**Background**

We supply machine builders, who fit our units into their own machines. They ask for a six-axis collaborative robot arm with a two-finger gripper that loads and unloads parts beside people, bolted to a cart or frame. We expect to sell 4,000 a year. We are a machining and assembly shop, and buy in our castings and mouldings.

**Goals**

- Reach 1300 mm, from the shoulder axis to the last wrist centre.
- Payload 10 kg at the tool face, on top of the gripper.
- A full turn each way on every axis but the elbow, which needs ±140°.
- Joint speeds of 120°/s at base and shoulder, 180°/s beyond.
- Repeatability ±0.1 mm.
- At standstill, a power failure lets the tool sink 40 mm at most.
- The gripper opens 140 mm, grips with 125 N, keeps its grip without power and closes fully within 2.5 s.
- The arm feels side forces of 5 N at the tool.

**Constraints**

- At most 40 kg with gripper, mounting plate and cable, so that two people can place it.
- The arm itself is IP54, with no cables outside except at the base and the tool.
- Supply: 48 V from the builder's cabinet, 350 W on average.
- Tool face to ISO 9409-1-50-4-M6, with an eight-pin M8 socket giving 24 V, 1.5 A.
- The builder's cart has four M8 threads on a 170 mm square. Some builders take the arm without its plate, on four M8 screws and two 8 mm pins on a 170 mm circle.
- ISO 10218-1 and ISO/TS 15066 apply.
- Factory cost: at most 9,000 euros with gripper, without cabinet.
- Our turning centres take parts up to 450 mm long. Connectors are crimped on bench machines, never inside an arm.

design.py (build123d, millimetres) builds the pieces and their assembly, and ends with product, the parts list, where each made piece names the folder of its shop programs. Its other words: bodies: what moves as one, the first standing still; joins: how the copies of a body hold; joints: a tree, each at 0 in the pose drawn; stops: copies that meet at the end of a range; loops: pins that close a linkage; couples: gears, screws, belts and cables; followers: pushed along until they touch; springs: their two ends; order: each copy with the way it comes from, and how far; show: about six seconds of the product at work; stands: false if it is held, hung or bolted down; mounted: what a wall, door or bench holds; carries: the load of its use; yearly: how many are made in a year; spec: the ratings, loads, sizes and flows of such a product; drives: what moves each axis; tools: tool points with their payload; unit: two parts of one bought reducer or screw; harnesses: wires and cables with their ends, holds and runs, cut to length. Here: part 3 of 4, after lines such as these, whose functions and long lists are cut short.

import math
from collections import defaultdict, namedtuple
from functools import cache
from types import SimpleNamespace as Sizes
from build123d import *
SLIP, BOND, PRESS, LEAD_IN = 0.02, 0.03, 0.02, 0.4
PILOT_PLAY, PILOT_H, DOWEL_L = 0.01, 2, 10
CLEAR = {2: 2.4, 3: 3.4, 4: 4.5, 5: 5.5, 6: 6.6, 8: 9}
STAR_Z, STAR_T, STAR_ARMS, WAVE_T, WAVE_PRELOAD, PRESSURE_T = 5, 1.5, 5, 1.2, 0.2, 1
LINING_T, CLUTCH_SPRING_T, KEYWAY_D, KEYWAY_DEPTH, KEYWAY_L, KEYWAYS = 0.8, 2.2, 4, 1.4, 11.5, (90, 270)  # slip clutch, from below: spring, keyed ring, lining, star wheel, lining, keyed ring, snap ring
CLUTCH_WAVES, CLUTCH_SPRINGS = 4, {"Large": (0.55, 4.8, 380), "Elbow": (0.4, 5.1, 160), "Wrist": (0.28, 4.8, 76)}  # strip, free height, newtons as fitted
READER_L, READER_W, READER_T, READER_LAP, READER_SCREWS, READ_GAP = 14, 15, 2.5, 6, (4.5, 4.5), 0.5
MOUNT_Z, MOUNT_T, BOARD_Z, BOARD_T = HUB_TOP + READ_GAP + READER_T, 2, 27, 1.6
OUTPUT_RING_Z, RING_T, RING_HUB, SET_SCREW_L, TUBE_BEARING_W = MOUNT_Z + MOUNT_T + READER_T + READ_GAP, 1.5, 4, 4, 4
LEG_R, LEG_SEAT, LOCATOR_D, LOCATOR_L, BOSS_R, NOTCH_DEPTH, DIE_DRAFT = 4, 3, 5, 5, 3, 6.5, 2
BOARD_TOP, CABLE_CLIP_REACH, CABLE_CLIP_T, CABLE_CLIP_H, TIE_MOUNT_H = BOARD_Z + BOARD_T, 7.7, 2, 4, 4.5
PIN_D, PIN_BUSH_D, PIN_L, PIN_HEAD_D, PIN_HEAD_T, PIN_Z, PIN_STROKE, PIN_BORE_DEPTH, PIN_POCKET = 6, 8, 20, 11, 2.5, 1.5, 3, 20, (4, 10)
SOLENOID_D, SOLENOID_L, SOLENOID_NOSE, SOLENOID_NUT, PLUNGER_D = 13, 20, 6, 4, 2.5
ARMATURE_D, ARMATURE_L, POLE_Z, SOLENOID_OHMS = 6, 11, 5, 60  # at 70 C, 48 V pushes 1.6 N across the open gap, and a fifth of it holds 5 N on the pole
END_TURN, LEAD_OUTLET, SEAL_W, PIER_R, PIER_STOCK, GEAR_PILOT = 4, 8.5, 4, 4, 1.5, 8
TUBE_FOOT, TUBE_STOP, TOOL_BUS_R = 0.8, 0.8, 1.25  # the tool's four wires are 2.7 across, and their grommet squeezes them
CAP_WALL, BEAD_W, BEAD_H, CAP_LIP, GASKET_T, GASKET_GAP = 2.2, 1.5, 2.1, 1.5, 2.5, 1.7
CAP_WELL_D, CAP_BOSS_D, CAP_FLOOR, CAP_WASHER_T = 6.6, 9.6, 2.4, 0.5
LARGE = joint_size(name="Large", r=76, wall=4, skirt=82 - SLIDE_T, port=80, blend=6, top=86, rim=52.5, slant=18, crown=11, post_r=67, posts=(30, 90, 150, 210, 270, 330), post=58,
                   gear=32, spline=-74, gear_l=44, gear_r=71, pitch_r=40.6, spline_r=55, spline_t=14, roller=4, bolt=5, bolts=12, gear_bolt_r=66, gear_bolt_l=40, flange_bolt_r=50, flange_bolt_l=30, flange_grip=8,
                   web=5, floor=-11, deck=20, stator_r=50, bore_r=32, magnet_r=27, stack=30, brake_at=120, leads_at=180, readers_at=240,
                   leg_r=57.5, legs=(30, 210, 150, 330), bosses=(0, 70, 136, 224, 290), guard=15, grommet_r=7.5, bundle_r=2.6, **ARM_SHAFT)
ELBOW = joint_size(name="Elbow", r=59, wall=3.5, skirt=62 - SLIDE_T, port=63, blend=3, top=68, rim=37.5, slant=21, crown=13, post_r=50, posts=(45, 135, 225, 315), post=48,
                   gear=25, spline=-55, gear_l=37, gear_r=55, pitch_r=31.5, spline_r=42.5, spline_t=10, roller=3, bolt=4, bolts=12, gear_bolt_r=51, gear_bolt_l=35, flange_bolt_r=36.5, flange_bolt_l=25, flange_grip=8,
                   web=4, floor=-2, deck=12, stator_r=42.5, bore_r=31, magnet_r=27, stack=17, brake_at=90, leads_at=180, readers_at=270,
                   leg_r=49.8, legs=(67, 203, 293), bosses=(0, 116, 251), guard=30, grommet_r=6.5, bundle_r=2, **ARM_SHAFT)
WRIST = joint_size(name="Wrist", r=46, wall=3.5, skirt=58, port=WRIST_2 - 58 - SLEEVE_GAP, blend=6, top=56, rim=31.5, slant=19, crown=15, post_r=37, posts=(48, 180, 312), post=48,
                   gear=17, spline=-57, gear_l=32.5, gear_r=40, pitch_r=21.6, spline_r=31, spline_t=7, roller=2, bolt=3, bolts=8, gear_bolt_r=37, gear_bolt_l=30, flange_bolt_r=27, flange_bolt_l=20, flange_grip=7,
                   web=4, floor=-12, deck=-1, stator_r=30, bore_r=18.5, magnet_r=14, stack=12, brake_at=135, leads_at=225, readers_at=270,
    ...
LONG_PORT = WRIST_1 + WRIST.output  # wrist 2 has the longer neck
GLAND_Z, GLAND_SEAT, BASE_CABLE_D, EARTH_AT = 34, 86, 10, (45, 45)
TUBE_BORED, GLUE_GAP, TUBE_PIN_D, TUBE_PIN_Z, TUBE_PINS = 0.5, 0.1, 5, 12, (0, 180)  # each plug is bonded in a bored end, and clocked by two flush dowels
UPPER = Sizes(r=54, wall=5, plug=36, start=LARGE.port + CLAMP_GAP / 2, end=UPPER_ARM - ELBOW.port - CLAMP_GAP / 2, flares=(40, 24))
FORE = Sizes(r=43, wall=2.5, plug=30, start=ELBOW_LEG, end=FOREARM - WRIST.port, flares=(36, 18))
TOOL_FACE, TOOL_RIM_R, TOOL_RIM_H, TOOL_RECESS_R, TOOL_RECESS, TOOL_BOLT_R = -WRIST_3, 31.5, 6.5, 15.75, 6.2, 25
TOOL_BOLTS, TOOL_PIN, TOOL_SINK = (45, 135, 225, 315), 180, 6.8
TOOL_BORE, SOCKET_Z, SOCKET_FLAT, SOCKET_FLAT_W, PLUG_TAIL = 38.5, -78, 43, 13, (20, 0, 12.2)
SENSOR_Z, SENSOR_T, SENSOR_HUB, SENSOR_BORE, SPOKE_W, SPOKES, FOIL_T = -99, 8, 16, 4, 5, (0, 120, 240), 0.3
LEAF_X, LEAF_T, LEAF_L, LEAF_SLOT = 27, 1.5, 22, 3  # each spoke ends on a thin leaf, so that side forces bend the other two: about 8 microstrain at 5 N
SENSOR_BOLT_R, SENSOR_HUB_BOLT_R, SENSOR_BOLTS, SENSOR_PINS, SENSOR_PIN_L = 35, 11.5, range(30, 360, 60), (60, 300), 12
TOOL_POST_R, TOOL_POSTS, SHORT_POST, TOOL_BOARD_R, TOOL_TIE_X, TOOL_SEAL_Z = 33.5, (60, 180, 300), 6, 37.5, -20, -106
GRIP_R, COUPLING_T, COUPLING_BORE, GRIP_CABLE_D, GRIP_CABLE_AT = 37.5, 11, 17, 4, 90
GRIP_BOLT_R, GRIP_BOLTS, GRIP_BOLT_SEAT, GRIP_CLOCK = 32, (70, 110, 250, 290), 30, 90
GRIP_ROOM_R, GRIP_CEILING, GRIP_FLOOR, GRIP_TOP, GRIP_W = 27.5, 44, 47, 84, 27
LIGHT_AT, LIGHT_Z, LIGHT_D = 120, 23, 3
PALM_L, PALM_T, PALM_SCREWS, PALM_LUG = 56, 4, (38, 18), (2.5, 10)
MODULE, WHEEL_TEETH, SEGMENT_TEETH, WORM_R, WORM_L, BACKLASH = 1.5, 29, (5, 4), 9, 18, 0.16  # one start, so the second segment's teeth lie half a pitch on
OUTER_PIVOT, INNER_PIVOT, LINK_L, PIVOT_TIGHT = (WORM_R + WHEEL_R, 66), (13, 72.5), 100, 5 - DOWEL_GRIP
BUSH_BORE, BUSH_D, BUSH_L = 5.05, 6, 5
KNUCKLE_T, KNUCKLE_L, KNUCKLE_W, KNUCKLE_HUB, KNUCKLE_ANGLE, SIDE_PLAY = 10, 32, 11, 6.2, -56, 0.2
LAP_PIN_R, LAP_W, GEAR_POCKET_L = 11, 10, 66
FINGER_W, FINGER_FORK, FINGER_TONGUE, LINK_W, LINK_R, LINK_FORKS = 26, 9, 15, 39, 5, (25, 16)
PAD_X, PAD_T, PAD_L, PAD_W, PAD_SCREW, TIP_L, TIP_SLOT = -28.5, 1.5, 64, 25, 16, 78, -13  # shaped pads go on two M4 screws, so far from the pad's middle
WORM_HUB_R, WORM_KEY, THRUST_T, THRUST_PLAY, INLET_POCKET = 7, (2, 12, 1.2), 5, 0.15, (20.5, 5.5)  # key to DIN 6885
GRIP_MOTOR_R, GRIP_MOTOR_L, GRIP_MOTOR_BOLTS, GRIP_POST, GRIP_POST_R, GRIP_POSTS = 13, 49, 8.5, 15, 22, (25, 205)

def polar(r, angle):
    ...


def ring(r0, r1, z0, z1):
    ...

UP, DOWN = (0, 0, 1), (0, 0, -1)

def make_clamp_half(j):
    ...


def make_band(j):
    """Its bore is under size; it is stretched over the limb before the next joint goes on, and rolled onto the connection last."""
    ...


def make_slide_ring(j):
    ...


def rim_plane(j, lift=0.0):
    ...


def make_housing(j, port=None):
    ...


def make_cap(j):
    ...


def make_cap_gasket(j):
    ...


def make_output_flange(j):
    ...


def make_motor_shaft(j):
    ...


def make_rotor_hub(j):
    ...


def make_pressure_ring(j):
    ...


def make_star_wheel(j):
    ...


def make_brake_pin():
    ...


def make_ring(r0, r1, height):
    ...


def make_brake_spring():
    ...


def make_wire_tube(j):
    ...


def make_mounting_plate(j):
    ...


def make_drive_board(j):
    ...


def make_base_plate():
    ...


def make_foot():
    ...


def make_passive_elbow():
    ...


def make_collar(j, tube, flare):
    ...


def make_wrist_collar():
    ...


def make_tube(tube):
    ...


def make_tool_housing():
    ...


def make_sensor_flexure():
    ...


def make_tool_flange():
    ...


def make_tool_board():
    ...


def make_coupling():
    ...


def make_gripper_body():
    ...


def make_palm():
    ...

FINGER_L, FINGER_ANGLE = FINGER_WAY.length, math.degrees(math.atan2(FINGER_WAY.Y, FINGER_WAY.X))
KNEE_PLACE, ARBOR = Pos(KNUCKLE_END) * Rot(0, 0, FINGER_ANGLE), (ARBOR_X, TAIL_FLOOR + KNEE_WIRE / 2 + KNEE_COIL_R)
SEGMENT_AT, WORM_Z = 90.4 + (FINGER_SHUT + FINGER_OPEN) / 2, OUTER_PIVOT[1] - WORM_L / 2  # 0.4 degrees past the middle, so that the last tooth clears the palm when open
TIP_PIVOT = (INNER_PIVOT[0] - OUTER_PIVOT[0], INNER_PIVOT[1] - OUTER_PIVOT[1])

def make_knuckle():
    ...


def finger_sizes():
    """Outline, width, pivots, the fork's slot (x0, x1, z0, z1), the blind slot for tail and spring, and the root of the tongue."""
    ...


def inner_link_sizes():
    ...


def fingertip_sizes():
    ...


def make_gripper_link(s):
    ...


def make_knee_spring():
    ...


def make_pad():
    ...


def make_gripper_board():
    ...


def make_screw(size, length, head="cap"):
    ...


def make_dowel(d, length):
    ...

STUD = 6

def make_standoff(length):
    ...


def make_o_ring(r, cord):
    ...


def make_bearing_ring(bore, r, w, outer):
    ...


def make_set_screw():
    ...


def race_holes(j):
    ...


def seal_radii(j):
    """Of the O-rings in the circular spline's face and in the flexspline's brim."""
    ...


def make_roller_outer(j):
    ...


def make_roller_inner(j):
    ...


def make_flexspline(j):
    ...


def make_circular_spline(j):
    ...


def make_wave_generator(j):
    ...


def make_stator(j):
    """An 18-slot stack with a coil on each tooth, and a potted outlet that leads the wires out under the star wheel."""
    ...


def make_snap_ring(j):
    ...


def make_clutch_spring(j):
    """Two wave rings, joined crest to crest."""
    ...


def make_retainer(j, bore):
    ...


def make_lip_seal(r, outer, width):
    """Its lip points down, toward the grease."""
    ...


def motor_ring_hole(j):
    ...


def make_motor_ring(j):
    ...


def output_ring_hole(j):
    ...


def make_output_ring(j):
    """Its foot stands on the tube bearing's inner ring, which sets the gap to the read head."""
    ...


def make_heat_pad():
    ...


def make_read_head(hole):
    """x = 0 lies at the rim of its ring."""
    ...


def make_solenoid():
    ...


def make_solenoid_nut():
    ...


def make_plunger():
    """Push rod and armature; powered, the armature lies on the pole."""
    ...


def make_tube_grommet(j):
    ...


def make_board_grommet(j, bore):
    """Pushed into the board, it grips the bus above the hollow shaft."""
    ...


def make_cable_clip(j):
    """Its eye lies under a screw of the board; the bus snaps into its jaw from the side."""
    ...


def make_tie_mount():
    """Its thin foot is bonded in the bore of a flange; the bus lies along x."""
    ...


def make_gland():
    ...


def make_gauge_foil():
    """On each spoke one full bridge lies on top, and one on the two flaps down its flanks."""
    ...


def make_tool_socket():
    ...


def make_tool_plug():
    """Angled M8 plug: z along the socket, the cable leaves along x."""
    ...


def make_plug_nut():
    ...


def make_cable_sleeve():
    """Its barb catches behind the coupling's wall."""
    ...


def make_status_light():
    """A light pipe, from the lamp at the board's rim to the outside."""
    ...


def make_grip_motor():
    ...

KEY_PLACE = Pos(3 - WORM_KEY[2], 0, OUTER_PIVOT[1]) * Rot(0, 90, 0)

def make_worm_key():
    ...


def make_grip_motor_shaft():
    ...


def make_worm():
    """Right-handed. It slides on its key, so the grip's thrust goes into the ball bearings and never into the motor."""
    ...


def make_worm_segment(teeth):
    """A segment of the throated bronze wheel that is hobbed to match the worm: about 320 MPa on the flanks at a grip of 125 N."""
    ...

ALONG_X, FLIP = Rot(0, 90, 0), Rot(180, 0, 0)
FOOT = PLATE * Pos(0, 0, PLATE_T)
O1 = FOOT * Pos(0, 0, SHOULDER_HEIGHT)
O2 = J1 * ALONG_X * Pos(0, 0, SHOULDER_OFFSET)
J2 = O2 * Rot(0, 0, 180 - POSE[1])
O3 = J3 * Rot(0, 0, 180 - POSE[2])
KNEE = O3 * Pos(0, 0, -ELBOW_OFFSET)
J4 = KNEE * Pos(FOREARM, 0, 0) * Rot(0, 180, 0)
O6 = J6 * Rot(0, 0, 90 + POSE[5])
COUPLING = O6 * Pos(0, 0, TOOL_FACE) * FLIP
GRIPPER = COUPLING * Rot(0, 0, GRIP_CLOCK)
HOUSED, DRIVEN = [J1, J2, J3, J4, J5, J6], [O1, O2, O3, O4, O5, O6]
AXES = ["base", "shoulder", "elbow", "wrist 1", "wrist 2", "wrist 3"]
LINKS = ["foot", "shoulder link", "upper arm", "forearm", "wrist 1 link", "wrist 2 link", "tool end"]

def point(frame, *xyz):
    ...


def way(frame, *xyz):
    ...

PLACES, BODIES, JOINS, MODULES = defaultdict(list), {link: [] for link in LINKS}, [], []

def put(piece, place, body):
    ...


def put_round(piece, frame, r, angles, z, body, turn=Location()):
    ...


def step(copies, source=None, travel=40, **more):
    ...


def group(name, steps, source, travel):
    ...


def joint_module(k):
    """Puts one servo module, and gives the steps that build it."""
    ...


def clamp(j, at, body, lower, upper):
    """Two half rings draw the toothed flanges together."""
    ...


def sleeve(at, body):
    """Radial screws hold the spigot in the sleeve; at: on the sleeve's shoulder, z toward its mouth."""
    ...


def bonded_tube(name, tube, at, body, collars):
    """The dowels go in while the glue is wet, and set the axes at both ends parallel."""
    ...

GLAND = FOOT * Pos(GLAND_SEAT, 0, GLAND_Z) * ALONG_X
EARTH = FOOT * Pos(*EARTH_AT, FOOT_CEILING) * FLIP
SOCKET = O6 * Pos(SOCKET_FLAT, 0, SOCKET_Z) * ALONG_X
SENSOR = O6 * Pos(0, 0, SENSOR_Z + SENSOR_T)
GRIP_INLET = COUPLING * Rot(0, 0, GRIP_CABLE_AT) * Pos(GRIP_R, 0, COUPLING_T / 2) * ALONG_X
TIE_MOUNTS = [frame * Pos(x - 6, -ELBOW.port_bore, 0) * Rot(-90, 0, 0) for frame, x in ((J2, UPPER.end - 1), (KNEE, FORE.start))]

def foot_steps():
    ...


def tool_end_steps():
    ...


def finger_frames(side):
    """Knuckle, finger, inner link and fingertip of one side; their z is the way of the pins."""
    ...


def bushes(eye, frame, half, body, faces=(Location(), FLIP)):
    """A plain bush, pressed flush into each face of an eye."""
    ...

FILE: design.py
def finger_steps(side, case):
    """The steps before the palm goes on, and those after it."""
    body, at, half = LINKS[6], finger_frames(side), KNUCKLE_T / 2
    crank, arm, link, tip = (f"{part} {side + 1}" for part in ("knuckle", "finger", "inner link", "fingertip"))
    out, across, behind, lap = way(GRIPPER, *UP), way(at[0], *UP), way(at[0], *DOWN), at[0] * Rot(0, 0, SEGMENT_AT)
    knuckle, finger, inner, end = put("Knuckle", at[0], crank), put("Finger", at[1], arm), put("Inner link", at[2], link), put("Fingertip", at[3], tip)
    segment, spring = put(f"Worm segment {SEGMENT_TEETH[side]} teeth", lap, crank), put("Knee spring", at[1] * Pos(*ARBOR), arm)
    pad = put("Finger pad", at[3] * Pos(PAD_X, TIP_L - PAD_L / 2) * ALONG_X * Rot(0, 0, 90), tip)
    pin = lambda frame, on: put("Pivot pin", frame * Pos(0, 0, -FINGER_W / 2), on)
    root, knee, arbor, outer = pin(at[0], body), pin(at[1], arm), pin(at[1] * Pos(*ARBOR), arm), pin(at[3], tip)
    stubs = [put("Stub pin", at[2] * turn * Pos(0, 0, LINK_W / 2 - 14), body) for turn in (Location(), FLIP)]
    dowel, long = put("Segment pin", lap * Pos(LAP_PIN_R, 0, -half), crank), put("Long pivot pin", at[3] * Pos(*TIP_PIVOT, -20), tip)
    JOINS.extend([a, b, "press"] for a, b in ((root, case), (knee, finger), (arbor, finger), (dowel, segment), (stubs[0], case), (stubs[1], case), (outer, end), (long, end)))
    JOINS.extend([[pad, end, "glue"], [dowel, knuckle, "glue"]])
    return ([{"group": crank, "steps": [step(segment), step(dowel, behind, 20), step(knuckle, behind, 20), *bushes(knuckle, at[0], half, crank, [FLIP]), *bushes(segment, at[0], half, crank, [Location()]),
                                        *bushes(knuckle, at[1], half, crank)]},
             step("@" + crank, path=[way(at[3], 3 * MODULE, 0, 0), way(at[3], 0, 45, 0)]), step(root, across, 30)],
            [*group(arm, [step(finger), *bushes(finger, at[1] * Pos(FINGER_L, 0), half, arm)], way(at[1], 1, 0, 0), 30), step(knee, across, 30), step(spring, way(at[1], 0, 1, 0), 15), step(arbor, across, 30),
             *group(link, [step(inner), *(s for x in (0, LINK_L) for s in bushes(inner, at[2] * Pos(x, 0), LINK_W / 2, link))], out, 30), step(stubs[0], across, 20), step(stubs[1], behind, 20),
             *group(tip, [step(end), step(pad, way(at[3], -1, 0, 0), 10)], out, 30), step([outer, long], across, 45)])


def gripper_steps():
    body, out, back, board_z = LINKS[6], way(GRIPPER, *UP), way(GRIPPER, *DOWN), GRIP_CEILING - GRIP_POST
    face = GRIPPER * Pos(0, 0, GRIP_CEILING)
    case, motor, spindle = put("Gripper body", GRIPPER, body), put("Gripper motor", face, body), put("Gripper motor shaft", face, "worm")
    worm, key = put("Worm", GRIPPER * Pos(0, 0, WORM_Z), "worm"), put("Worm key", GRIPPER * KEY_PLACE, "worm")
    thrust = [put("Thrust bearing", GRIPPER * Pos(0, 0, z), body) for z in (GRIP_FLOOR, GRIP_TOP - THRUST_T)]
    palm, bush = put("Palm", GRIPPER * Pos(0, 0, GRIP_TOP), body), put("Worm bush", GRIPPER * Pos(0, 0, GRIP_TOP), body)
    x, y = PALM_SCREWS[0] / 2, PALM_SCREWS[1] / 2
    light = put_round("Status light", GRIPPER, GRIP_R, [LIGHT_AT], LIGHT_Z, body, ALONG_X)
    JOINS.extend([[bush, palm, "press"], [key, spindle, "press"], [*light, case, "press"]])
    knuckles, fingers = (first + second for first, second in zip(finger_steps(0, case), finger_steps(1, case)))
    steps = [step(case), step(light, way(GRIPPER, *polar(1, LIGHT_AT), 0), 15),
             step([motor, spindle], back, 85), step(put_round("Gripper motor screw", GRIPPER, GRIP_MOTOR_BOLTS, (0, 180), GRIP_FLOOR - 0.1, body), out, 50),
             step(thrust[0], out, 45), step(key, way(GRIPPER, 1, 0, 0), 50), step(worm, out, 40), step(thrust[1], out, 15),
             step(put_round(f"Standoff {GRIP_POST} mm", face, GRIP_POST_R, GRIP_POSTS, 0, body, FLIP), back, 60), step(put("Gripper board", GRIPPER * Pos(0, 0, board_z) * FLIP, body), back, 50),
             step(put_round("Button screw", GRIPPER, GRIP_POST_R, GRIP_POSTS, board_z - BOARD_T, body, FLIP), back, 55), *knuckles,
             *group("palm", [step(palm), step(bush, out, 10)], out, 25),  # it shuts the gear in its grease
             step([put("Countersunk screw", GRIPPER * Pos(*p, GRIP_TOP + PALM_T), body) for p in ring(-x, x, -y, y)], out, 15), *fingers]
    coupling, pin, inlet = put("Coupling", COUPLING, body), put("Tool pin", COUPLING * Pos(*polar(TOOL_BOLT_R, TOOL_PIN), -6), body), put("Cable sleeve", GRIP_INLET, body)
    JOINS.extend([[pin, coupling, "press"], [inlet, coupling, "press"]])
    return [*group("coupling", [step(coupling), step(pin, back, 15), step(inlet, way(GRIP_INLET, *UP), 15)], out, 20), step(put_round("Tool bolt", COUPLING, TOOL_BOLT_R, TOOL_BOLTS, 4, body), out, 25),
            *group("gripper", steps, out, 30), step(put_round("Gripper bolt", GRIPPER, GRIP_BOLT_R, GRIP_BOLTS, GRIP_BOLT_SEAT, body), out, 50),
            step([put("Tool plug", SOCKET, body), put("Tool plug nut", SOCKET, body)], way(SOCKET, *UP), 15)]

def cap_steps(m):
    j, up = m.j, way(m.at, *UP)
    gasket = put(f"{j.name} cap gasket", m.at * rim_plane(j, (GASKET_GAP - GASKET_T) / 2).location, m.fixed)
    return [step(gasket, up, 70), step(put(f"{j.name} cap", m.at, m.fixed), up, 70),
            *(step(put_round(piece, m.at, j.post_r, j.posts, j.post_top + CAP_FLOOR + z, m.fixed), up, 20) for piece, z in (("Cap washer", 0), ("Cap screw", CAP_WASHER_T)))]


def tie_mount(at, flange, body):
    mount = put("Tie mount", at, body)
    JOINS.append([mount, flange, "glue"])
    return step(mount, path=[way(at, 0, 0, 5), way(at, 30, 0, 0)])


def arm_steps():
    order = [*foot_steps(), *group("base joint", joint_module(0), way(O1, *UP), 30), *clamp(LARGE, O1 * Pos(0, 0, LARGE.output), LINKS[0], "Foot-1", MODULES[0].flange), step(MODULES[0].eye, list(UP), 30),
             *group("shoulder joint", joint_module(1), way(O2, *UP), 30), *clamp(LARGE, O2 * Pos(0, 0, LARGE.output), LINKS[1], MODULES[0].housing, MODULES[1].flange)]
    collars, steps = bonded_tube("Upper arm tube", UPPER, J2, LINKS[2], ("Shoulder collar", "Elbow collar"))
    order += [*steps, *clamp(LARGE, J2 * ALONG_X * Pos(0, 0, UPPER.start), LINKS[2], MODULES[1].housing, collars[0]), tie_mount(TIE_MOUNTS[0], collars[1], LINKS[2]),
              *group("elbow joint", joint_module(2), way(J2, 1, 0, 0), 30), *clamp(ELBOW, J2 * ALONG_X * Pos(0, 0, UPPER.end), LINKS[2], MODULES[2].housing, collars[1]),
              step(put("Passive elbow", KNEE, LINKS[3]), way(O3, *DOWN), 30), *clamp(ELBOW, O3 * Pos(0, 0, ELBOW.output), LINKS[3], "Passive elbow-1", MODULES[2].flange),
              tie_mount(TIE_MOUNTS[1], "Passive elbow-1", LINKS[3])]
    collars, steps = bonded_tube("Forearm tube", FORE, KNEE, LINKS[3], ("Forearm collar", "Wrist collar"))
    order += [*steps, *clamp(ELBOW, KNEE * ALONG_X * Pos(0, 0, FORE.start), LINKS[3], "Passive elbow-1", collars[0]),
              *group("wrist 1 joint", joint_module(3), way(KNEE, 1, 0, 0), 30), *sleeve(J4 * ALONG_X * Pos(0, 0, WRIST.port), LINKS[3])]
    for k in (3, 4, 5):
        name, steps = (f"{AXES[k + 1]} joint", joint_module(k + 1)) if k < 5 else ("tool end", tool_end_steps())
        order += [*group(name, steps, way(DRIVEN[k], *DOWN), 30), *sleeve(DRIVEN[k] * Pos(0, 0, WRIST.output), LINKS[k + 1])]
    return order + [s for m in MODULES for s in cap_steps(m)] + gripper_steps()


ORDER = arm_steps()


def copies(piece, shape):
    return [place * shape for place in PLACES[piece]]


if __name__ == "__main__":
    assembly = Compound(children=[
        *copies("Base plate", make_base_plate()),  # Base plate
        *copies("Foot", make_foot()),  # Foot
        *copies("Passive elbow", make_passive_elbow()),  # Passive elbow
        *copies("Upper arm tube", make_tube(UPPER)),  # Upper arm tube
        *copies("Forearm tube", make_tube(FORE)),  # Forearm tube
        *copies("Shoulder collar", make_collar(LARGE, UPPER, UPPER.flares[0])),  # Shoulder collar
        *copies("Elbow collar", make_collar(ELBOW, UPPER, UPPER.flares[1])),  # Elbow collar
        *copies("Forearm collar", make_collar(ELBOW, FORE, FORE.flares[0])),  # Forearm collar
        *copies("Wrist collar", make_wrist_collar()),  # Wrist collar
        *copies("Long wrist housing", make_housing(WRIST, LONG_PORT)),  # Long wrist housing
        *copies("Large clamp half", make_clamp_half(LARGE)),  # Large clamp half
        *copies("Elbow clamp half", make_clamp_half(ELBOW)),  # Elbow clamp half
        *copies("Large housing", make_housing(LARGE)),  # Large housing
        *copies("Large cap", make_cap(LARGE)),  # Large cap
        *copies("Large cap gasket", make_cap_gasket(LARGE)),  # Large cap gasket
        *copies("Large band", make_band(LARGE)),  # Large band
        *copies("Large slide ring", make_slide_ring(LARGE)),  # Large slide ring
        *copies("Large output flange", make_output_flange(LARGE)),  # Large output flange
        *copies("Large motor shaft", make_motor_shaft(LARGE)),  # Large motor shaft
        *copies("Large rotor hub", make_rotor_hub(LARGE)),  # Large rotor hub
        *copies("Large star wheel", make_star_wheel(LARGE)),  # Large star wheel
        *copies("Large wire tube", make_wire_tube(LARGE)),  # Large wire tube
        *copies("Large mounting plate", make_mounting_plate(LARGE)),  # Large mounting plate
        *copies("Large drive board", make_drive_board(LARGE)),  # Large drive board
        *copies("Large flexspline", make_flexspline(LARGE)),  # Large flexspline
        *copies("Large circular spline", make_circular_spline(LARGE)),  # Large circular spline
        *copies("Large wave generator", make_wave_generator(LARGE)),  # Large wave generator
        *copies("Large stator", make_stator(LARGE)),  # Large stator
        *copies("Large crossed roller outer", make_roller_outer(LARGE)),  # Large crossed roller outer
        *copies("Large crossed roller inner", make_roller_inner(LARGE)),  # Large crossed roller inner
        *copies("Large wave washer", make_clutch_spring(LARGE)),  # Large wave washer
        *copies("Large rotor", make_ring(LARGE.magnet_r, LARGE.bore_r - 0.5, LARGE.stack)),  # Large rotor
        *copies("Large flange O-ring", make_o_ring(seal_radii(LARGE)[0], 1)),  # Large flange O-ring
        *copies("Large brim O-ring", make_o_ring(seal_radii(LARGE)[1], 1)),  # Large brim O-ring
        *copies("Large gear screw", make_screw(LARGE.bolt, LARGE.gear_bolt_l)),  # Large gear screw
        *copies("Large flange screw", make_screw(LARGE.bolt, LARGE.flange_bolt_l)),  # Large flange screw
        *copies("Large flange pin", make_dowel(LARGE.bolt, DOWEL_L)),  # Large flange pin
        *copies("Elbow housing", make_housing(ELBOW)),  # Elbow housing
        *copies("Elbow cap", make_cap(ELBOW)),  # Elbow cap
        *copies("Elbow cap gasket", make_cap_gasket(ELBOW)),  # Elbow cap gasket
        *copies("Elbow band", make_band(ELBOW)),  # Elbow band
        *copies("Elbow slide ring", make_slide_ring(ELBOW)),  # Elbow slide ring
        *copies("Elbow output flange", make_output_flange(ELBOW)),  # Elbow output flange
        *copies("Elbow motor shaft", make_motor_shaft(ELBOW)),  # Elbow motor shaft
        *copies("Elbow rotor hub", make_rotor_hub(ELBOW)),  # Elbow rotor hub
        *copies("Elbow star wheel", make_star_wheel(ELBOW)),  # Elbow star wheel
        *copies("Elbow wire tube", make_wire_tube(ELBOW)),  # Elbow wire tube
        *copies("Elbow mounting plate", make_mounting_plate(ELBOW)),  # Elbow mounting plate
        *copies("Elbow drive board", make_drive_board(ELBOW)),  # Elbow drive board
        *copies("Elbow flexspline", make_flexspline(ELBOW)),  # Elbow flexspline
        *copies("Elbow circular spline", make_circular_spline(ELBOW)),  # Elbow circular spline
        *copies("Elbow wave generator", make_wave_generator(ELBOW)),  # Elbow wave generator
        *copies("Elbow stator", make_stator(ELBOW)),  # Elbow stator
        *copies("Elbow crossed roller outer", make_roller_outer(ELBOW)),  # Elbow crossed roller outer
        *copies("Elbow crossed roller inner", make_roller_inner(ELBOW)),  # Elbow crossed roller inner
        *copies("Elbow wave washer", make_clutch_spring(ELBOW)),  # Elbow wave washer
        *copies("Elbow rotor", make_ring(ELBOW.magnet_r, ELBOW.bore_r - 0.5, ELBOW.stack)),  # Elbow rotor
        *copies("Elbow flange O-ring", make_o_ring(seal_radii(ELBOW)[0], 1)),  # Elbow flange O-ring
        *copies("Elbow brim O-ring", make_o_ring(seal_radii(ELBOW)[1], 1)),  # Elbow brim O-ring
        *copies("Elbow gear screw", make_screw(ELBOW.bolt, ELBOW.gear_bolt_l)),  # Elbow gear screw
        *copies("Elbow flange screw", make_screw(ELBOW.bolt, ELBOW.flange_bolt_l)),  # Elbow flange screw
        *copies("Elbow flange pin", make_dowel(ELBOW.bolt, DOWEL_L)),  # Elbow flange pin
        *copies("Wrist housing", make_housing(WRIST)),  # Wrist housing
        *copies("Wrist cap", make_cap(WRIST)),  # Wrist cap
        *copies("Wrist cap gasket", make_cap_gasket(WRIST)),  # Wrist cap gasket
        *copies("Wrist band", make_band(WRIST)),  # Wrist band
        *copies("Wrist slide ring", make_slide_ring(WRIST)),  # Wrist slide ring
        *copies("Wrist output flange", make_output_flange(WRIST)),  # Wrist output flange
        *copies("Wrist motor shaft", make_motor_shaft(WRIST)),  # Wrist motor shaft
        *copies("Wrist rotor hub", make_rotor_hub(WRIST)),  # Wrist rotor hub
        *copies("Wrist star wheel", make_star_wheel(WRIST)),  # Wrist star wheel
        *copies("Wrist wire tube", make_wire_tube(WRIST)),  # Wrist wire tube
        *copies("Wrist mounting plate", make_mounting_plate(WRIST)),  # Wrist mounting plate
        *copies("Wrist drive board", make_drive_board(WRIST)),  # Wrist drive board
        *copies("Wrist flexspline", make_flexspline(WRIST)),  # Wrist flexspline
        *copies("Wrist circular spline", make_circular_spline(WRIST)),  # Wrist circular spline
        *copies("Wrist wave generator", make_wave_generator(WRIST)),  # Wrist wave generator
        *copies("Wrist stator", make_stator(WRIST)),  # Wrist stator
        *copies("Wrist crossed roller outer", make_roller_outer(WRIST)),  # Wrist crossed roller outer
        *copies("Wrist crossed roller inner", make_roller_inner(WRIST)),  # Wrist crossed roller inner
        *copies("Wrist wave washer", make_clutch_spring(WRIST)),  # Wrist wave washer
        *copies("Wrist rotor", make_ring(WRIST.magnet_r, WRIST.bore_r - 0.5, WRIST.stack)),  # Wrist rotor
        *copies("Wrist flange O-ring", make_o_ring(seal_radii(WRIST)[0], 1)),  # Wrist flange O-ring
        *copies("Wrist brim O-ring", make_o_ring(seal_radii(WRIST)[1], 1)),  # Wrist brim O-ring
        *copies("Wrist gear screw", make_screw(WRIST.bolt, WRIST.gear_bolt_l)),  # Wrist gear screw
        *copies("Wrist flange screw", make_screw(WRIST.bolt, WRIST.flange_bolt_l)),  # Wrist flange screw
        *copies("Wrist flange pin", make_dowel(WRIST.bolt, DOWEL_L)),  # Wrist flange pin
        *copies("Arm bearing outer", make_bearing_ring(LARGE.shaft_r, LARGE.bearing_r, LARGE.bearing_w, True)),  # Arm bearing outer
        *copies("Arm bearing inner", make_bearing_ring(LARGE.shaft_r, LARGE.bearing_r, LARGE.bearing_w, False)),  # Arm bearing inner
        *copies("Arm lip seal", make_lip_seal(LARGE.land_r, LARGE.bearing_r + SLIP, SEAL_W)),  # Arm lip seal
        *copies("Arm front seal", make_lip_seal(LARGE.shaft_r - SLIP, LARGE.front_seal_r, LARGE.front_seal_w)),  # Arm front seal
        *copies("Arm bore retaining ring", make_retainer(LARGE, LARGE.bearing_r + LARGE.retainer_groove - LARGE.retainer_w)),  # Arm bore retaining ring
        *copies("Arm shaft retaining ring", make_retainer(LARGE, LARGE.shaft_r - LARGE.retainer_groove)),  # Arm shaft retaining ring
        *copies("Arm preload spring", make_ring(LARGE.front_seal_r + 0.1, LARGE.bearing_r - 0.1, WAVE_T + WAVE_PRELOAD)),  # Arm preload spring
        *copies("Arm snap ring", make_snap_ring(LARGE)),  # Arm snap ring
        *copies("Arm pressure ring", make_pressure_ring(LARGE)),  # Arm pressure ring
        *copies("Arm friction lining", make_ring(LARGE.star_bore, LARGE.lining_r, LINING_T)),  # Arm friction lining
        *copies("Arm motor encoder ring", make_motor_ring(LARGE)),  # Arm motor encoder ring
        *copies("Arm output encoder ring", make_output_ring(LARGE)),  # Arm output encoder ring
        *copies("Arm tube bearing outer", make_bearing_ring(LARGE.tube_r, LARGE.tube_bearing_r, TUBE_BEARING_W, True)),  # Arm tube bearing outer
        *copies("Arm tube bearing inner", make_bearing_ring(LARGE.tube_r, LARGE.tube_bearing_r, TUBE_BEARING_W, False)),  # Arm tube bearing inner
        *copies("Arm tube grommet", make_tube_grommet(LARGE)),  # Arm tube grommet
        *copies("Arm board grommet", make_board_grommet(LARGE, LARGE.bundle_r)),  # Arm board grommet
        *copies("Arm cable clip", make_cable_clip(LARGE)),  # Arm cable clip
        *copies("Wrist bearing outer", make_bearing_ring(WRIST.shaft_r, WRIST.bearing_r, WRIST.bearing_w, True)),  # Wrist bearing outer
        *copies("Wrist bearing inner", make_bearing_ring(WRIST.shaft_r, WRIST.bearing_r, WRIST.bearing_w, False)),  # Wrist bearing inner
        *copies("Wrist lip seal", make_lip_seal(WRIST.land_r, WRIST.bearing_r + SLIP, SEAL_W)),  # Wrist lip seal
        *copies("Wrist front seal", make_lip_seal(WRIST.shaft_r - SLIP, WRIST.front_seal_r, WRIST.front_seal_w)),  # Wrist front seal
        *copies("Wrist bore retaining ring", make_retainer(WRIST, WRIST.bearing_r + WRIST.retainer_groove - WRIST.retainer_w)),  # Wrist bore retaining ring
        *copies("Wrist shaft retaining ring", make_retainer(WRIST, WRIST.shaft_r - WRIST.retainer_groove)),  # Wrist shaft retaining ring
        *copies("Wrist preload spring", make_ring(WRIST.front_seal_r + 0.1, WRIST.bearing_r - 0.1, WAVE_T + WAVE_PRELOAD)),  # Wrist preload spring
        *copies("Wrist snap ring", make_snap_ring(WRIST)),  # Wrist snap ring
        *copies("Wrist pressure ring", make_pressure_ring(WRIST)),  # Wrist pressure ring
        *copies("Wrist friction lining", make_ring(WRIST.star_bore, WRIST.lining_r, LINING_T)),  # Wrist friction lining
        *copies("Wrist motor encoder ring", make_motor_ring(WRIST)),  # Wrist motor encoder ring
        *copies("Wrist output encoder ring", make_output_ring(WRIST)),  # Wrist output encoder ring
        *copies("Wrist tube bearing outer", make_bearing_ring(WRIST.tube_r, WRIST.tube_bearing_r, TUBE_BEARING_W, True)),  # Wrist tube bearing outer
        *copies("Wrist tube bearing inner", make_bearing_ring(WRIST.tube_r, WRIST.tube_bearing_r, TUBE_BEARING_W, False)),  # Wrist tube bearing inner
        *copies("Wrist tube grommet", make_tube_grommet(WRIST)),  # Wrist tube grommet
        *copies("Wrist board grommet", make_board_grommet(WRIST, WRIST.bundle_r)),  # Wrist board grommet
        *copies("Tool bus grommet", make_board_grommet(WRIST, TOOL_BUS_R)),  # Tool bus grommet
        *copies("Wrist cable clip", make_cable_clip(WRIST)),  # Wrist cable clip
        *copies("Brake pin", make_brake_pin()),  # Brake pin
        *copies("Brake bush", make_ring(PIN_D / 2, PIN_BUSH_D / 2 + PRESS, PIN_BORE_DEPTH)),  # Brake bush
        *copies("Brake spring", make_brake_spring()),  # Brake spring
        *copies("Brake solenoid", make_solenoid()),  # Brake solenoid
        *copies("Solenoid plunger", make_plunger()),  # Solenoid plunger
        *copies("Solenoid nut", make_solenoid_nut()),  # Solenoid nut
        *copies("Motor read head", make_read_head(2)),  # Motor read head
        *copies("Output read head", make_read_head(CLEAR[2])),  # Output read head
        *copies("Tool housing", make_tool_housing()),  # Tool housing
        *copies("Tool flange", make_tool_flange()),  # Tool flange
        *copies("Sensor flexure", make_sensor_flexure()),  # Sensor flexure
        *copies("Strain gauge foil", make_gauge_foil()),  # Strain gauge foil
        *copies("Tool board", make_tool_board()),  # Tool board
        *copies("Tool O-ring", make_o_ring(TOOL_RIM_R - 0.5, 2)),  # Tool O-ring
        *copies("Tool socket", make_tool_socket()),  # Tool socket
        *copies("Tool plug", make_tool_plug()),  # Tool plug
        *copies("Tool plug nut", make_plug_nut()),  # Tool plug nut
        *copies("Coupling", make_coupling()),  # Coupling
        *copies("Cable sleeve", make_cable_sleeve()),  # Cable sleeve
        *copies("Gripper body", make_gripper_body()),  # Gripper body
        *copies("Palm", make_palm()),  # Palm
        *copies("Status light", make_status_light()),  # Status light
        *copies("Gripper board", make_gripper_board()),  # Gripper board
        *copies("Gripper motor", make_grip_motor()),  # Gripper motor
        *copies("Gripper motor shaft", make_grip_motor_shaft()),  # Gripper motor shaft
        *copies("Worm key", make_worm_key()),  # Worm key
        *copies("Thrust bearing", make_ring(3.02, WORM_HUB_R, THRUST_T)),  # Thrust bearing
        *copies("Worm", make_worm()),  # Worm
        *copies("Worm bush", make_ring(3.02, 4 + PRESS, PALM_T)),  # Worm bush
        *copies("Knuckle", make_knuckle()),  # Knuckle
        *copies("Worm segment 5 teeth", make_worm_segment(SEGMENT_TEETH[0])),  # Worm segment 5 teeth
        *copies("Worm segment 4 teeth", make_worm_segment(SEGMENT_TEETH[1])),  # Worm segment 4 teeth
        *copies("Segment pin", make_dowel(5, KNUCKLE_T)),  # Segment pin
        *copies("Knee spring", make_knee_spring()),  # Knee spring
        *copies("Pivot bush", make_ring(BUSH_BORE / 2, BUSH_D / 2 + PRESS, BUSH_L)),  # Pivot bush
        *copies("Finger", make_gripper_link(finger_sizes())),  # Finger
        *copies("Inner link", make_gripper_link(inner_link_sizes())),  # Inner link
        *copies("Fingertip", make_gripper_link(fingertip_sizes())),  # Fingertip
        *copies("Finger pad", make_pad()),  # Finger pad
        *copies("Cable gland", make_gland()),  # Cable gland
        *copies("Standoff 6 mm", make_standoff(SHORT_POST)),  # Standoff 6 mm
        *copies("Standoff 15 mm", make_standoff(GRIP_POST)),  # Standoff 15 mm
        *copies("Standoff 48 mm", make_standoff(WRIST.post)),  # Standoff 48 mm
        *copies("Standoff 58 mm", make_standoff(LARGE.post)),  # Standoff 58 mm
        *copies("Dowel sleeve", make_ring(1.6, LOCATOR_D / 2, LOCATOR_L)),  # Dowel sleeve
        *copies("Plate screw", make_screw(3, 25)),  # Plate screw
        *copies("Set screw", make_set_screw()),  # Set screw
        *copies("Heat pad", make_heat_pad()),  # Heat pad
        *copies("Tie mount", make_tie_mount()),  # Tie mount
        *copies("Tube pin", make_dowel(TUBE_PIN_D, DOWEL_L)),  # Tube pin
        *copies("Clamp screw", make_screw(5, 16)),  # Clamp screw
        *copies("Countersunk screw", make_screw(3, 10, "sunk")),  # Countersunk screw
        *copies("Cap screw", make_screw(3, 8, "button")),  # Cap screw
        *copies("Button screw", make_screw(3, 6, "button")),  # Button screw
        *copies("Clip screw", make_screw(3, 8, "button")),  # Clip screw
        *copies("Read head screw", make_screw(2, 8)),  # Read head screw
        *copies("Foot bolt", make_screw(8, 25)),  # Foot bolt
        *copies("Foot washer", make_ring(4.2, 8, 1.6)),  # Foot washer
        *copies("Earth screw", make_screw(4, 8)),  # Earth screw
        *copies("Sensor hub screw", make_screw(4, 14)),  # Sensor hub screw
        *copies("Sensor rim screw", make_screw(3, 14)),  # Sensor rim screw
        *copies("Tool bolt", make_screw(6, 12)),  # Tool bolt
        *copies("Gripper bolt", make_screw(4, 25)),  # Gripper bolt
        *copies("Gripper motor screw", make_screw(3, 8, "sunk")),  # Gripper motor screw
        *copies("Cap washer", make_ring(1.5, 3, CAP_WASHER_T)),  # Cap washer
        *copies("Sensor pin", make_dowel(4, SENSOR_PIN_L)),  # Sensor pin
        *copies("Foot pin", make_dowel(8, 16)),  # Foot pin
        *copies("Tool pin", make_dowel(6, 12)),  # Tool pin
        *copies("Pivot pin", make_dowel(5, 26)),  # Pivot pin
        *copies("Stub pin", make_dowel(5, 14)),  # Stub pin
        *copies("Long pivot pin", make_dowel(5, 40)),  # Long pivot pin
    ])

# ================================================================ wiring
# The controller cabinet gives a power rail and a stop line:
#   +48V, fused at 10 A, feeds the motor bridges, the brake solenoids (J4), each board's +12V and +3V3 (processors, encoders on J5 and J6) and the tool.
#     It runs on two wires a pole as far as the elbow, whose 6.3 A fuse guards the single wires to the wrists; a 1.25 A fuse on wrist 3 guards the tool's.
#   SAFE, 48 V fused at 1 A, is opened by the stop button. The stop is of category 1: the motors brake along the path, and at rest the boards let the pins rise.
#     1.1 s after the button a timer on each board cuts gate drivers and solenoid without software, and at 1.5 s the cabinet's contactor cuts +48V.
# When +48V fails, a capacitor on each drive board's +12V keeps the lower transistors on, which shorts the motor's windings until the pin has caught.
# Two processors on each drive board watch position, speed and current apart. Only when one of them finds a fault, or +48V fails, do the pins meet turning star wheels, and the clutches slip.
# Both lines run with the RS-485 pair from the base cable through each hollow shaft, board to board (J1 at the side port, J2 at the shaft); the motor is on J3.
# The tool board, on J7 of wrist 3, makes +24V for the M8 socket on J2, switched and limited to 1.5 A, and reads the force sensor on J3; the gripper board drives the gripper motor and counts its encoder.
ARM_BUS, WRIST_BUS, TOOL_BUS = "+48V +48V SAFE BUS_A GND GND - BUS_B", "+48V SAFE BUS_A GND - BUS_B", "+48V GND BUS_A BUS_B"
TOOL_NETS, GRIP_MOTOR_NETS, GAUGE_NETS = "TOOL_A TOOL_B DI1 DI0 +24V DO1 DO0 GND", "M1 M2 +3V3 GND HALL_A HALL_B", " ".join(["+3V3", *(f"SG{k}{side}" for k in range(1, 7) for side in "PN"), "GND"])
BUS_COLOURS = {"+48V": "red", "GND": "black", "SAFE": "orange", "BUS_A": "white", "BUS_B": "blue"}
# up to each board: pins, size and amps of a power wire, and the free lengths from plug to hold, from hold to hold, and from hold to plug
BUS_RUNS = [(ARM_BUS, "AWG20", 4.5, (33.5, 245, 39)), (ARM_BUS, "AWG20", 4.5, (42, 245, 39)), (ARM_BUS, "AWG20", 4.5, (42, 490, 80, 39)),
            (WRIST_BUS, "AWG20", 6, (37, 240, 525, 38)), (WRIST_BUS, "AWG20", 6, (37, 230, 38)), (WRIST_BUS, "AWG20", 6, (37, 254, 38)), (TOOL_BUS, "AWG26", 0.9, (25, 130, 27))]
LEAD_LENGTHS = {"Large": (65, 25, 75, 60), "Elbow": (60, 24, 55, 40), "Wrist": (50, 25, 45, 36)}  # motor, brake, motor encoder, output encoder
PHASE_WIRES = {"Large": ("AWG18", 8.7), "Elbow": ("AWG20", 6), "Wrist": ("AWG24", 2.2)}  # two wires a phase, and the amps in each at peak torque
COLOURS = ["white", "brown", "green", "yellow", "grey", "pink", "blue", "red", "black", "violet", "orange", "white", "brown", "green"]
SAME_NETS = "by place; both bus sockets have the same pins, so a swap does no harm"


def plug(board, ref, **more):
    return {"board": board, "ref": ref, **more}


def pigtail(name, copy, at, pitch, socket, via, nets, size, amps):
    """The leads of a unit, which leave along the z of `at`, to their socket."""
    return {"name": name, "after": socket.pop("after"), "ends": {"unit": {"on": copy, "by": "lead", "at": point(at, 0, 0, 0), "out": way(at, *UP), "row": way(at, 0, 1, 0), "pitch": pitch}, "board": socket},
            "runs": [["unit", *via, "board"]], "wires": [[net, f"unit.{k}", f"board.{k}", f"{size} {colour}", amps] for k, (net, colour) in enumerate(zip(nets.split(), COLOURS), 1)]}


def module_leads(m):
    j, socket = m.j, lambda ref: plug(m.board, ref, after=m.board)
    (size, amps), lengths = PHASE_WIRES[j.name], LEAD_LENGTHS[j.name]
    leads, heads = m.deck * Rot(0, 0, j.leads_at), m.deck * Rot(0, 0, j.readers_at)
    rising = lambda frame, r, y, *heights: [point(frame, r, y, z) for z in heights]
    head = lambda z: heads * Pos(j.ring_r + READER_L - READER_LAP, 0, z) * ALONG_X
    return [pigtail(f"{m.name} motor leads", m.stator, leads * Pos(j.stator_r + LEAD_OUTLET, 0, END_TURN - 1), 1.7 if j.clamped else 1.1, socket("J3"),
                    [lengths[0], *rising(leads, j.plate_r - 2.5, 0, MOUNT_Z, BOARD_TOP + 6)], "U U V V W W", size + " PTFE", amps),
            pigtail(f"{m.name} brake leads", m.solenoid, m.pin_at * Pos(0, 0, MOUNT_Z + MOUNT_T + SOLENOID_L), 1, socket("J4"), [lengths[1]], "+48V BRAKE", "AWG28 PTFE", 0.16),
            pigtail(f"{m.name} motor encoder leads", m.motor_head, head(MOUNT_Z - READER_T + 0.7), 0.8, socket("J5"),
                    [lengths[2], *rising(heads, j.plate_r - 3, -2, MOUNT_Z + 4, BOARD_TOP + 5)], "+3V3 GND ENC_A ENC_B ENC_Z", "AWG30 PTFE", 0.03),
            pigtail(f"{m.name} output encoder leads", m.output_head, head(MOUNT_Z + MOUNT_T + READER_T - 0.7), 0.8, socket("J6"),
                    [lengths[3], *rising(heads, j.plate_r - 6.5, 3.5, BOARD_Z - 1, BOARD_TOP + 5)], "+3V3 GND ABS_TX ABS_RX", "AWG30 PTFE", 0.05)]


def shaft_side(m):
    """The socket, the hold and the way out of a joint by its shaft: the board's grommet grips the bus, so no twist reaches the crimps."""
    return Sizes(end=plug(m.board, "J2", keyed=SAME_NETS), hold={"by": m.eye, "at": point(m.deck, 0, 0, BOARD_TOP + 0.7), "along": way(m.at, *UP)}, way=[point(m.deck, 0, 0, 0), point(m.at, 0, 0, m.j.nose)])


def port_side(m, loop):
    """The same by its side port: a clip at the board's rim grips the bus, and a loop in the port takes up the twist of the joint outside."""
    x = m.j.boss_r + CABLE_CLIP_REACH
    hold = {"by": m.bus_clip, "at": point(m.deck, x, 0, BOARD_TOP + CABLE_CLIP_H / 2), "along": way(m.at, *UP)}
    return Sizes(end=plug(m.board, "J1", keyed=SAME_NETS), hold=hold, way=[point(m.deck, x + 1, 0, MOUNT_Z), *(point(m.at, x + dx, y, z) for dx, y, z in loop or [(20, 0, 0)])])


def bus_wires(k):
    nets, size, amps, _ = BUS_RUNS[k]
    loads = {"+48V": (size, amps), "GND": (size, amps), "SAFE": ("AWG26", 0.01), "BUS_A": ("AWG26", 0.05), "BUS_B": ("AWG26", 0.05)}
    return [["FUSED>" * (net == "+48V" and k in (3, 6)) + net, f"in.{pin}", f"out.{pin}", f"{loads[net][0]} silicone {BUS_COLOURS[net]}", loads[net][1]] for pin, net in enumerate(nets.split(), 1) if net in loads]


def base_cable():
    """Led through the gland, earthed and given its plug in the open foot, on the bench; the plug is drawn up the shaft as the base joint is lowered on."""
    side, wires = shaft_side(MODULES[0]), [*bus_wires(0), ["PE", "in.9", "earth.1", "AWG18 silicone green-yellow", 0]]
    cores = [[net, pin[3:], pin[3:], " ".join(wire.split()[::-2]), amps] for net, pin, _, wire, amps in wires]
    return {"name": "Base cable", "after": "Cable gland-1",
            "ends": {"cabinet": {"by": "open", "at": point(GLAND, 0, 0, 70), "out": way(GLAND, *DOWN)}, "in": {"by": "strip", "at": point(GLAND, 0, 0, -25), "along": way(GLAND, *DOWN)},
                     "out": {**side.end, "after": MODULES[0].eye, "fitted_in_place": True},
                     "earth": {"on": "Earth screw-1", "by": "ring M4", "at": point(EARTH, 0, 0, 0), "out": way(FOOT, 0, -1, 0), "row": list(DOWN), "after": "Earth screw-1"}},
            "holds": {"gland": {"by": "Cable gland-1", "at": point(GLAND, 0, 0, 8.5), "along": way(GLAND, *UP)}, "far": {**side.hold, "after": MODULES[0].eye}},
            "runs": [["cabinet", 61.5, "gland", BUS_RUNS[0][3][0], "in"], {"via": ["in", BUS_RUNS[0][3][1], point(FOOT, 15, 0, GLAND_Z + 12), *side.way[::-1], "far", BUS_RUNS[0][3][2], "out"], "cover": "twisted"}, ["in", 58, "earth"]],
            "cables": [{"kind": "8x0.5 screened robot cable", "d": BASE_CABLE_D, "from": "cabinet", "to": "in", "cores": cores}], "wires": wires}


PORT_LOOPS = {1: [(2, 8, 18), (3, 22, 6), (3, 14, -6)], 4: [(5, -8, 4), (12, -22, -6), (16, -12, -23), (16, 8, -20), (14, 8, -4)],
              5: [(3, -10, 8), (6, -27, -1), (10, -22, -20), (11, -2, -27), (8, 19, -17), (1, 13, -1)]}
LIMB_HOLDS = {n + 1: {"tie": f"Tie mount-{n}", "at": point(at, 0, 0, TIE_MOUNT_H + r + 0.1), "along": way(at, 1, 0, 0), "after": f"Tie mount-{n}"}
              for n, at, r in zip((1, 2), TIE_MOUNTS, (ELBOW.port_bus_r, ELBOW.bundle_r))}
TOOL_BOARD, GAUGE_TAIL = SENSOR * Pos(0, 0, SHORT_POST + BOARD_T), SENSOR * Rot(0, 0, SPOKES[1])


def bus_link(k):
    """From board k - 1 to board k. It is fitted, plugs and all, in the joint whose shaft it passes; its tail is led through each next piece as that goes on, and plugged under the open cap."""
    a, b, lengths = MODULES[k - 1], MODULES[k] if k < 6 else None, BUS_RUNS[k][3]
    near = port_side(a, PORT_LOOPS.get(k)) if k < 3 else shaft_side(a)
    if b:
        far = shaft_side(b) if k == 1 else port_side(b, PORT_LOOPS.get(k))
    else:
        near.end, far = plug(a.board, "J7"), Sizes(end=plug("Tool board-1", "J1"), hold={"tie": "Tool board-1", "at": point(TOOL_BOARD, TOOL_TIE_X, 0, 1.6), "along": way(O6, 1, 0, 0)}, way=[])
    for later in (near.end, near.hold) if k == 1 else (far.end, far.hold) if b else ():
        later["after"] = f"@{b.name} joint"
    limb = {"limb": LIMB_HOLDS[k]} if k in LIMB_HOLDS else {}
    between = [*[point(KNEE, 18, -12, 18)] * (k == 3), *limb, *lengths[2:-1]]
    return {"name": f"Bus to {b.name if b else 'tool'}", "after": b.post if k == 1 else a.post, "ends": {"in": near.end, "out": far.end}, "holds": {"near": near.hold, **limb, "far": far.hold},
            "runs": [{"via": ["in", lengths[0], "near", lengths[1], *near.way, *between, *far.way[::-1], "far", lengths[-1], "out"], "cover": "twisted"}], "wires": bus_wires(k)}


def gripper_cable():
    """Made up in the coupling on the bench; it plugs in at the mouth of the gripper as that goes on."""
    cores = [["+24V", "5", "1", "grey", 1.3], ["GND", "8", "2", "red", 1.3], ["TOOL_A", "1", "3", "white", 0.05], ["TOOL_B", "2", "4", "brown", 0.05]]
    loop = [point(COUPLING, *polar(r, angle), 8) for r, angle in ((57, 20), (66, 50), (68, 76))]
    return {"name": "Gripper cable", "after": "Cable sleeve-1",
            "ends": {"wrist": {"on": "Tool socket-1", "drawn": "Tool plug-1", "by": "M8 8", "at": point(SOCKET, *PLUG_TAIL), "out": way(SOCKET, 1, 0, 0), "after": "Tool plug-1"},
                     "jacket": {"by": "strip", "at": point(GRIP_INLET, 0, 0, -15), "along": way(GRIP_INLET, *DOWN), "body": LINKS[6]}, "board": plug("Gripper board-1", "J1", fitted_in_place=True)},
            "holds": {"sleeve": {"by": "Cable sleeve-1", "at": point(GRIP_INLET, 0, 0, 0), "along": way(GRIP_INLET, *UP)}},
            "runs": [["wrist", 145, *loop, "sleeve", 15, "jacket"], ["jacket", 70, *(point(GRIPPER, *polar(r, a), z) for r, a, z in ((17, 15, 14), (20, 70, 16), (20, 130, 15))), "board"]],
            "cables": [{"kind": "4x0.2 black flex cable", "d": GRIP_CABLE_D, "from": "wrist", "to": "jacket", "cores": cores}],
            "wires": [[net, f"jacket.{pin}", f"board.{pin}", f"0.2 mm2 {colour}", amps] for net, _, pin, colour, amps in cores]}

HARNESSES = [
    base_cable(), *(bus_link(k) for k in range(1, 7)), *(leads for m in MODULES for leads in module_leads(m)), gripper_cable(),
    pigtail("Tool socket leads", "Tool socket-1", SOCKET * Pos(0, 0, -6) * Rot(0, 180, 0), 0.9, plug("Tool board-1", "J2", after="Tool socket-1", fitted_in_place=True), [29], TOOL_NETS, "AWG26 PTFE", 1.5),
    pigtail("Strain gauge leads", "Strain gauge foil-1", GAUGE_TAIL * Pos(LEAF_X, 0, FOIL_T) * Rot(0, 50, 0), 0.7, plug("Tool board-1", "J3", after="Tool board-1"),
            [26, point(GAUGE_TAIL, TOOL_BOARD_R - 4.5, 0, SHORT_POST + 4)], GAUGE_NETS, "AWG30 PTFE", 0.02),
    pigtail("Gripper motor leads", "Gripper motor-1", GRIPPER * Rot(0, 0, -40) * Pos(GRIP_MOTOR_R, 0, COUPLING_T + 4) * ALONG_X, 0.9, plug("Gripper board-1", "J2", after="Gripper board-1"), [17], GRIP_MOTOR_NETS, "AWG26 PTFE", 1.3),
]

# ================================================================ pieces
GREY, BLUE, BRIGHT, BLACK, RUBBER = "#7d838c paint", "#8ccbee plastic", "aluminium", "#1d1e22 paint", "black rubber"
BAR, CASTING = "aluminium 6061-T6", "aluminium A356"
SOLENOID = f"tubular push solenoid {SOLENOID_D} x {SOLENOID_L}, {SOLENOID_OHMS} ohm, 2.4 W without end, 48 V for 0.1 s, stroke {PIN_STROKE}"
GRIP_MOTOR = f"DC planetary gear motor {2 * GRIP_MOTOR_R} x {GRIP_MOTOR_L} with two-channel Hall encoder and long keyed shaft, 24 V 12 W, 1.2 N m, 2.4 N m peak"


def made(names, material, finish, **more):
    return {name: {"folder": name.lower().replace(" ", "_"), "material": material, "finish": finish, **more} for name in names}


def unit(name, material, finish, grams, **more):
    return {"bought": name, "material": material, "finish": finish, "grams": grams, **more}


def thread(male, d, pitch, z0, z1, x=0, y=0):
    return {"male": male, "d": d, "pitch": pitch, "from": [x, y, z0], "to": [x, y, z1]}


def threads(holes):
    holes = sum(vars(holes).values(), []) if isinstance(holes, Sizes) else holes
    return [{"male": False, "d": b.tap, "pitch": b.pitch, "from": list(b.at), "to": list(Vector(b.at) + Vector(b.along) * b.thread)} for b in holes if b.tap]


def sized_pieces(j, gear_grams, cam, motor_grams, motor):
    washer_t, washer_free, washer_newtons = CLUTCH_SPRINGS[j.name]
    own = lambda *names: [f"{j.name} {name}" for name in names]
    gear = lambda share, finish="steel", **more: unit(f"strain wave reducer size {j.gear}, hollow, 101:1, with crossed roller bearing (SHG-{j.gear}-100-2SH type)", "steel", finish, round(gear_grams * share), **more)
    motor = f"frameless servo motor {2 * j.stator_r:g} x {j.stack}, 48 V, {motor}"
    face_seal, brim_seal = ({"bought": f"ORING {2 * r - 1:g}x1", "material": "rubber NBR"} for r in seal_radii(j))
    return {**made(own("housing"), CASTING, GREY), **made(own("cap"), "PC-ABS", BLUE), **made(own("cap gasket"), "foam", RUBBER), **made(own("band"), "rubber NBR", RUBBER), **made(own("slide ring"), "PTFE", "white plastic"),
            **made(own("output flange", "wire tube"), BAR, BRIGHT), **made(own("mounting plate"), "aluminium A380", BRIGHT), **made(own("motor shaft"), "alloy steel 42CrMo4", "steel"),
            **made(own("rotor hub"), "steel C45", "steel"), **made(own("star wheel"), "steel C45", "blackened steel"), **made(own("drive board"), "FR4", "green plastic"),
            f"{j.name} flange pin": {"bought": f"ISO2338 {j.bolt}x{DOWEL_L}"},
            f"{j.name} wave washer": unit(f"crest-to-crest wave spring washer {2 * j.star_bore:g}x{2 * j.lining_r}x{washer_t}, two rings of {CLUTCH_WAVES} waves, free height {washer_free}, {washer_newtons} N at {CLUTCH_SPRING_T}",
                                          "spring steel", "blackened steel", round(math.tau * (j.lining_r ** 2 - j.star_bore ** 2) * washer_t * 0.00785), flexible=True),
            **dict(zip(own("flexspline", "wave generator", "circular spline", "crossed roller outer", "crossed roller inner", "stator", "rotor", "flange O-ring", "brim O-ring", "gear screw", "flange screw"),
                       [gear(0.08), gear(cam), gear(0.12, "blackened steel"), gear(0.5 - cam), gear(0.3, threads=threads(race_holes(j))), unit(motor, "steel", "copper", round(motor_grams * 0.85)),
                        unit(motor, "steel", "blackened steel", round(motor_grams * 0.15)), face_seal, brim_seal, {"bought": f"ISO4762 M{j.bolt}x{j.gear_bolt_l}"}, {"bought": f"ISO4762 M{j.bolt}x{j.flange_bolt_l}"}]))}


def kit_pieces(j):
    across = lambda *radii: "x".join(f"{2 * r:g}" for r in radii)
    guide = f"thin-section ball bearing {j.tube_bearing} 2Z, {across(j.tube_r, j.tube_bearing_r)}x{TUBE_BEARING_W}, P5, clearance C2, greased for life"
    bearing = f"ball bearing {j.bearing} 2Z, {across(j.shaft_r, j.bearing_r)}x{j.bearing_w}, clearance C3, greased for life"  # both rings of the rear one are pressed
    return made([f"{j.kit} pressure ring"], "steel C45", "blackened steel") | {f"{j.kit} {name}": piece for name, piece in {
        "bearing outer": unit(bearing, "steel", "steel", 14 if j.clamped else 5), "bearing inner": unit(bearing, "steel", "steel", 8 if j.clamped else 3),
        "lip seal": unit(f"radial shaft seal {across(j.land_r, j.bearing_r)}x{SEAL_W} NBR", "rubber NBR", RUBBER, 3),
        "front seal": unit(f"radial shaft seal {across(j.shaft_r, j.front_seal_r)}x{j.front_seal_w} NBR", "rubber NBR", RUBBER, 2),
        **{f"{seat} retaining ring": unit(f"spiral retaining ring (circlip) for {seat} {across(r)}x{j.retainer_t}", "spring steel", "blackened steel", round(0.05 * r * j.retainer_w * j.retainer_t, 1), flexible=True)
           for seat, r in (("bore", j.bearing_r), ("shaft", j.shaft_r))},
        "friction lining": unit(f"friction washer {across(j.star_bore, j.lining_r)}x{LINING_T}, resin-bonded dry clutch lining, friction 0.3 to 0.45", "phenolic laminate", "#5a4632 plastic",
                                round(math.pi * (j.lining_r ** 2 - j.star_bore ** 2) * LINING_T * 0.0017, 1)),
        "preload spring": unit(f"bearing preload wave spring {across(j.bearing_r)}", "spring steel", "blackened steel", 1, flexible=True),
        "snap ring": unit(f"retaining ring (circlip) DIN 471 {across(j.star_bore)}x{j.clip_t}", "spring steel", "blackened steel", 2, flexible=True),
        "motor encoder ring": unit(f"incremental magnetic encoder ring {across(j.ring_r)}", "steel", "dark grey plastic", 8, threads=threads([motor_ring_hole(j)])),
        "output encoder ring": unit(f"absolute magnetic encoder ring {across(j.ring_r)} with hub, 20 bit", "steel", "dark grey plastic", 14, threads=threads([output_ring_hole(j)])),
        "tube bearing outer": unit(guide, "steel", "steel", round(0.33 * j.tube_r, 1)), "tube bearing inner": unit(guide, "steel", "steel", round(0.2 * j.tube_r, 1)),
        "tube grommet": unit(f"slit rubber edge grommet for bore {across(j.tube_bore)}", "rubber NBR", RUBBER, 1),
        "cable clip": unit(f"screw-on nylon cable clip for bundle {across(j.port_bus_r)}, M3", "PA6", "white plastic", 0.15),
        "board grommet": unit(f"slit rubber strain relief grommet {across(j.bundle_r, j.grommet_r)}", "rubber NBR", RUBBER, 1)}.items()}


PIECES = {
    **sized_pieces(LARGE, 2940, 0.12, 1150, "3.8 N m at 15 A"), **sized_pieces(ELBOW, 1310, 0.1, 520, "2 N m at 12 A"),
    **sized_pieces(WRIST, 570, 0.06, 240, "0.52 N m at 3.1 A, 1.3 N m peak"),
    **kit_pieces(LARGE), **kit_pieces(WRIST),
    **made(["Long wrist housing", "Passive elbow"], CASTING, GREY), **made(["Foot"], CASTING, BRIGHT),
    **made(["Base plate", "Upper arm tube", "Forearm tube", "Shoulder collar", "Elbow collar", "Forearm collar", "Wrist collar", "Tool housing", "Tool flange"], BAR, BRIGHT),
    **made(["Large clamp half", "Elbow clamp half", "Sensor flexure"], "aluminium 7075-T6", BRIGHT),
    **made(["Brake pin"], "alloy steel 42CrMo4", "steel"), **made(["Brake spring", "Knee spring"], "spring steel", "steel"), **made(["Tool board", "Gripper board"], "FR4", "green plastic"),
    **made(["Coupling", "Gripper body", "Finger", "Inner link", "Fingertip"], BAR, BLACK), **made(["Palm"], "aluminium 7075-T6", BLACK),
    **made(["Knuckle"], "sintered steel", "nickel"), **made(["Finger pad"], "rubber NBR", RUBBER),
    **{name: {"bought": size} for name, size in {
        "Clamp screw": "ISO4762 M5x16", "Countersunk screw": "ISO10642 M3x10", "Cap screw": "ISO7380 M3x8", "Button screw": "ISO7380 M3x6", "Read head screw": "ISO4762 M2x8", "Foot bolt": "ISO4762 M8x25",
        "Plate screw": "ISO4762 M3x25", "Clip screw": "ISO7380 M3x8", "Set screw": "ISO4026 M2x4", "Tube pin": "ISO2338 5x10",
        "Foot washer": "ISO7089 M8", "Foot pin": "ISO2338 8x16", "Earth screw": "ISO4762 M4x8", "Sensor hub screw": "ISO4762 M4x14", "Sensor rim screw": "ISO4762 M3x14", "Tool bolt": "ISO4762 M6x12",
        "Tool pin": "ISO2338 6x12", "Gripper bolt": "ISO4762 M4x25", "Gripper motor screw": "ISO10642 M3x8", "Segment pin": "ISO2338 5x10", "Sensor pin": "ISO2338 4x12",
        "Pivot pin": "ISO2338 5x26", "Stub pin": "ISO2338 5x14", "Long pivot pin": "ISO2338 5x40", "Tool O-ring": "ORING 60x2"}.items()},
    **{f"Standoff {n} mm": unit(f"hex standoff M3 x {n}, male-female, 5 across flats", "brass", "nickel", round(0.14 * n + 0.3, 1), threads=[thread(True, 3, 0.5, 0, -STUD), thread(False, 3, 0.5, n, n - min(n - 0.8, 7))])
       for n in (SHORT_POST, GRIP_POST, WRIST.post, LARGE.post)},
    "Dowel sleeve": unit("hollow dowel 5x3.2x5, ground", "steel", "steel", 0.45), "Heat pad": unit("thermal gap pad 9x38x1, 3 W/m K, adhesive on one side", "silicone", "grey rubber", 1),
    "Brake solenoid": unit(SOLENOID, "steel", "zinc steel", 15, threads=[thread(True, SOLENOID_NOSE, 0.5, 0, -MOUNT_T - SOLENOID_NUT)]),
    "Solenoid nut": unit("lock nut M6 x 0.5, 8 across flats", "brass", "nickel", 0.9, threads=[thread(False, SOLENOID_NOSE, 0.5, SOLENOID_NUT, 0)]),
    "Tie mount": unit("bond-on cable tie mount 10 x 16, with flexible foot", "PA6", "white plastic", 0.3),
    "Cap washer": unit("nylon sealing washer 3x6x0.5, captive on its screw", "PA6", "white plastic", 0.012),
    "Thrust bearing": unit("thrust ball bearing F6-14M, 6x14x5", "steel", "steel", 3.5),
    "Solenoid plunger": unit(SOLENOID, "steel", "steel", 3.2),
    "Tool bus grommet": unit(f"slit rubber strain relief grommet {2 * TOOL_BUS_R:g}x{2 * WRIST.grommet_r:g}", "rubber NBR", RUBBER, 1),
    "Motor read head": unit("incremental magnetic encoder read head 3.3 V, ABZ, with brass inserts", "PBT-GF30", "black plastic", 1, threads=[thread(False, 2, 0.4, READER_T, 0, READER_SCREWS[0], side * READER_SCREWS[1]) for side in (-1, 1)]),
    "Output read head": unit("absolute magnetic encoder read head 3.3 V, serial", "PBT-GF30", "black plastic", 1),
    "Cable gland": unit("cable gland M16 x 1.5 for cable 10", "brass", "nickel", 28, threads=[thread(True, 16, 1.5, 0, -8)]),
    "Strain gauge foil": unit("strain gauge foil, six full bridges of 1 kOhm", "PET", "#c8821e plastic", 0.3),
    "Tool socket": unit("M8 panel socket, 8 pins, with leads", "brass", "nickel", 5, threads=[thread(True, 8, 0.5, 0, -6), thread(True, 8, 1, 1, 7)]),
    "Tool plug": unit("M8 angled plug, 8 pins", "PA6", "black plastic", 5), "Tool plug nut": unit("M8 angled plug, 8 pins", "brass", "nickel", 2, threads=[thread(False, 8, 1, 1.5, 7)]),
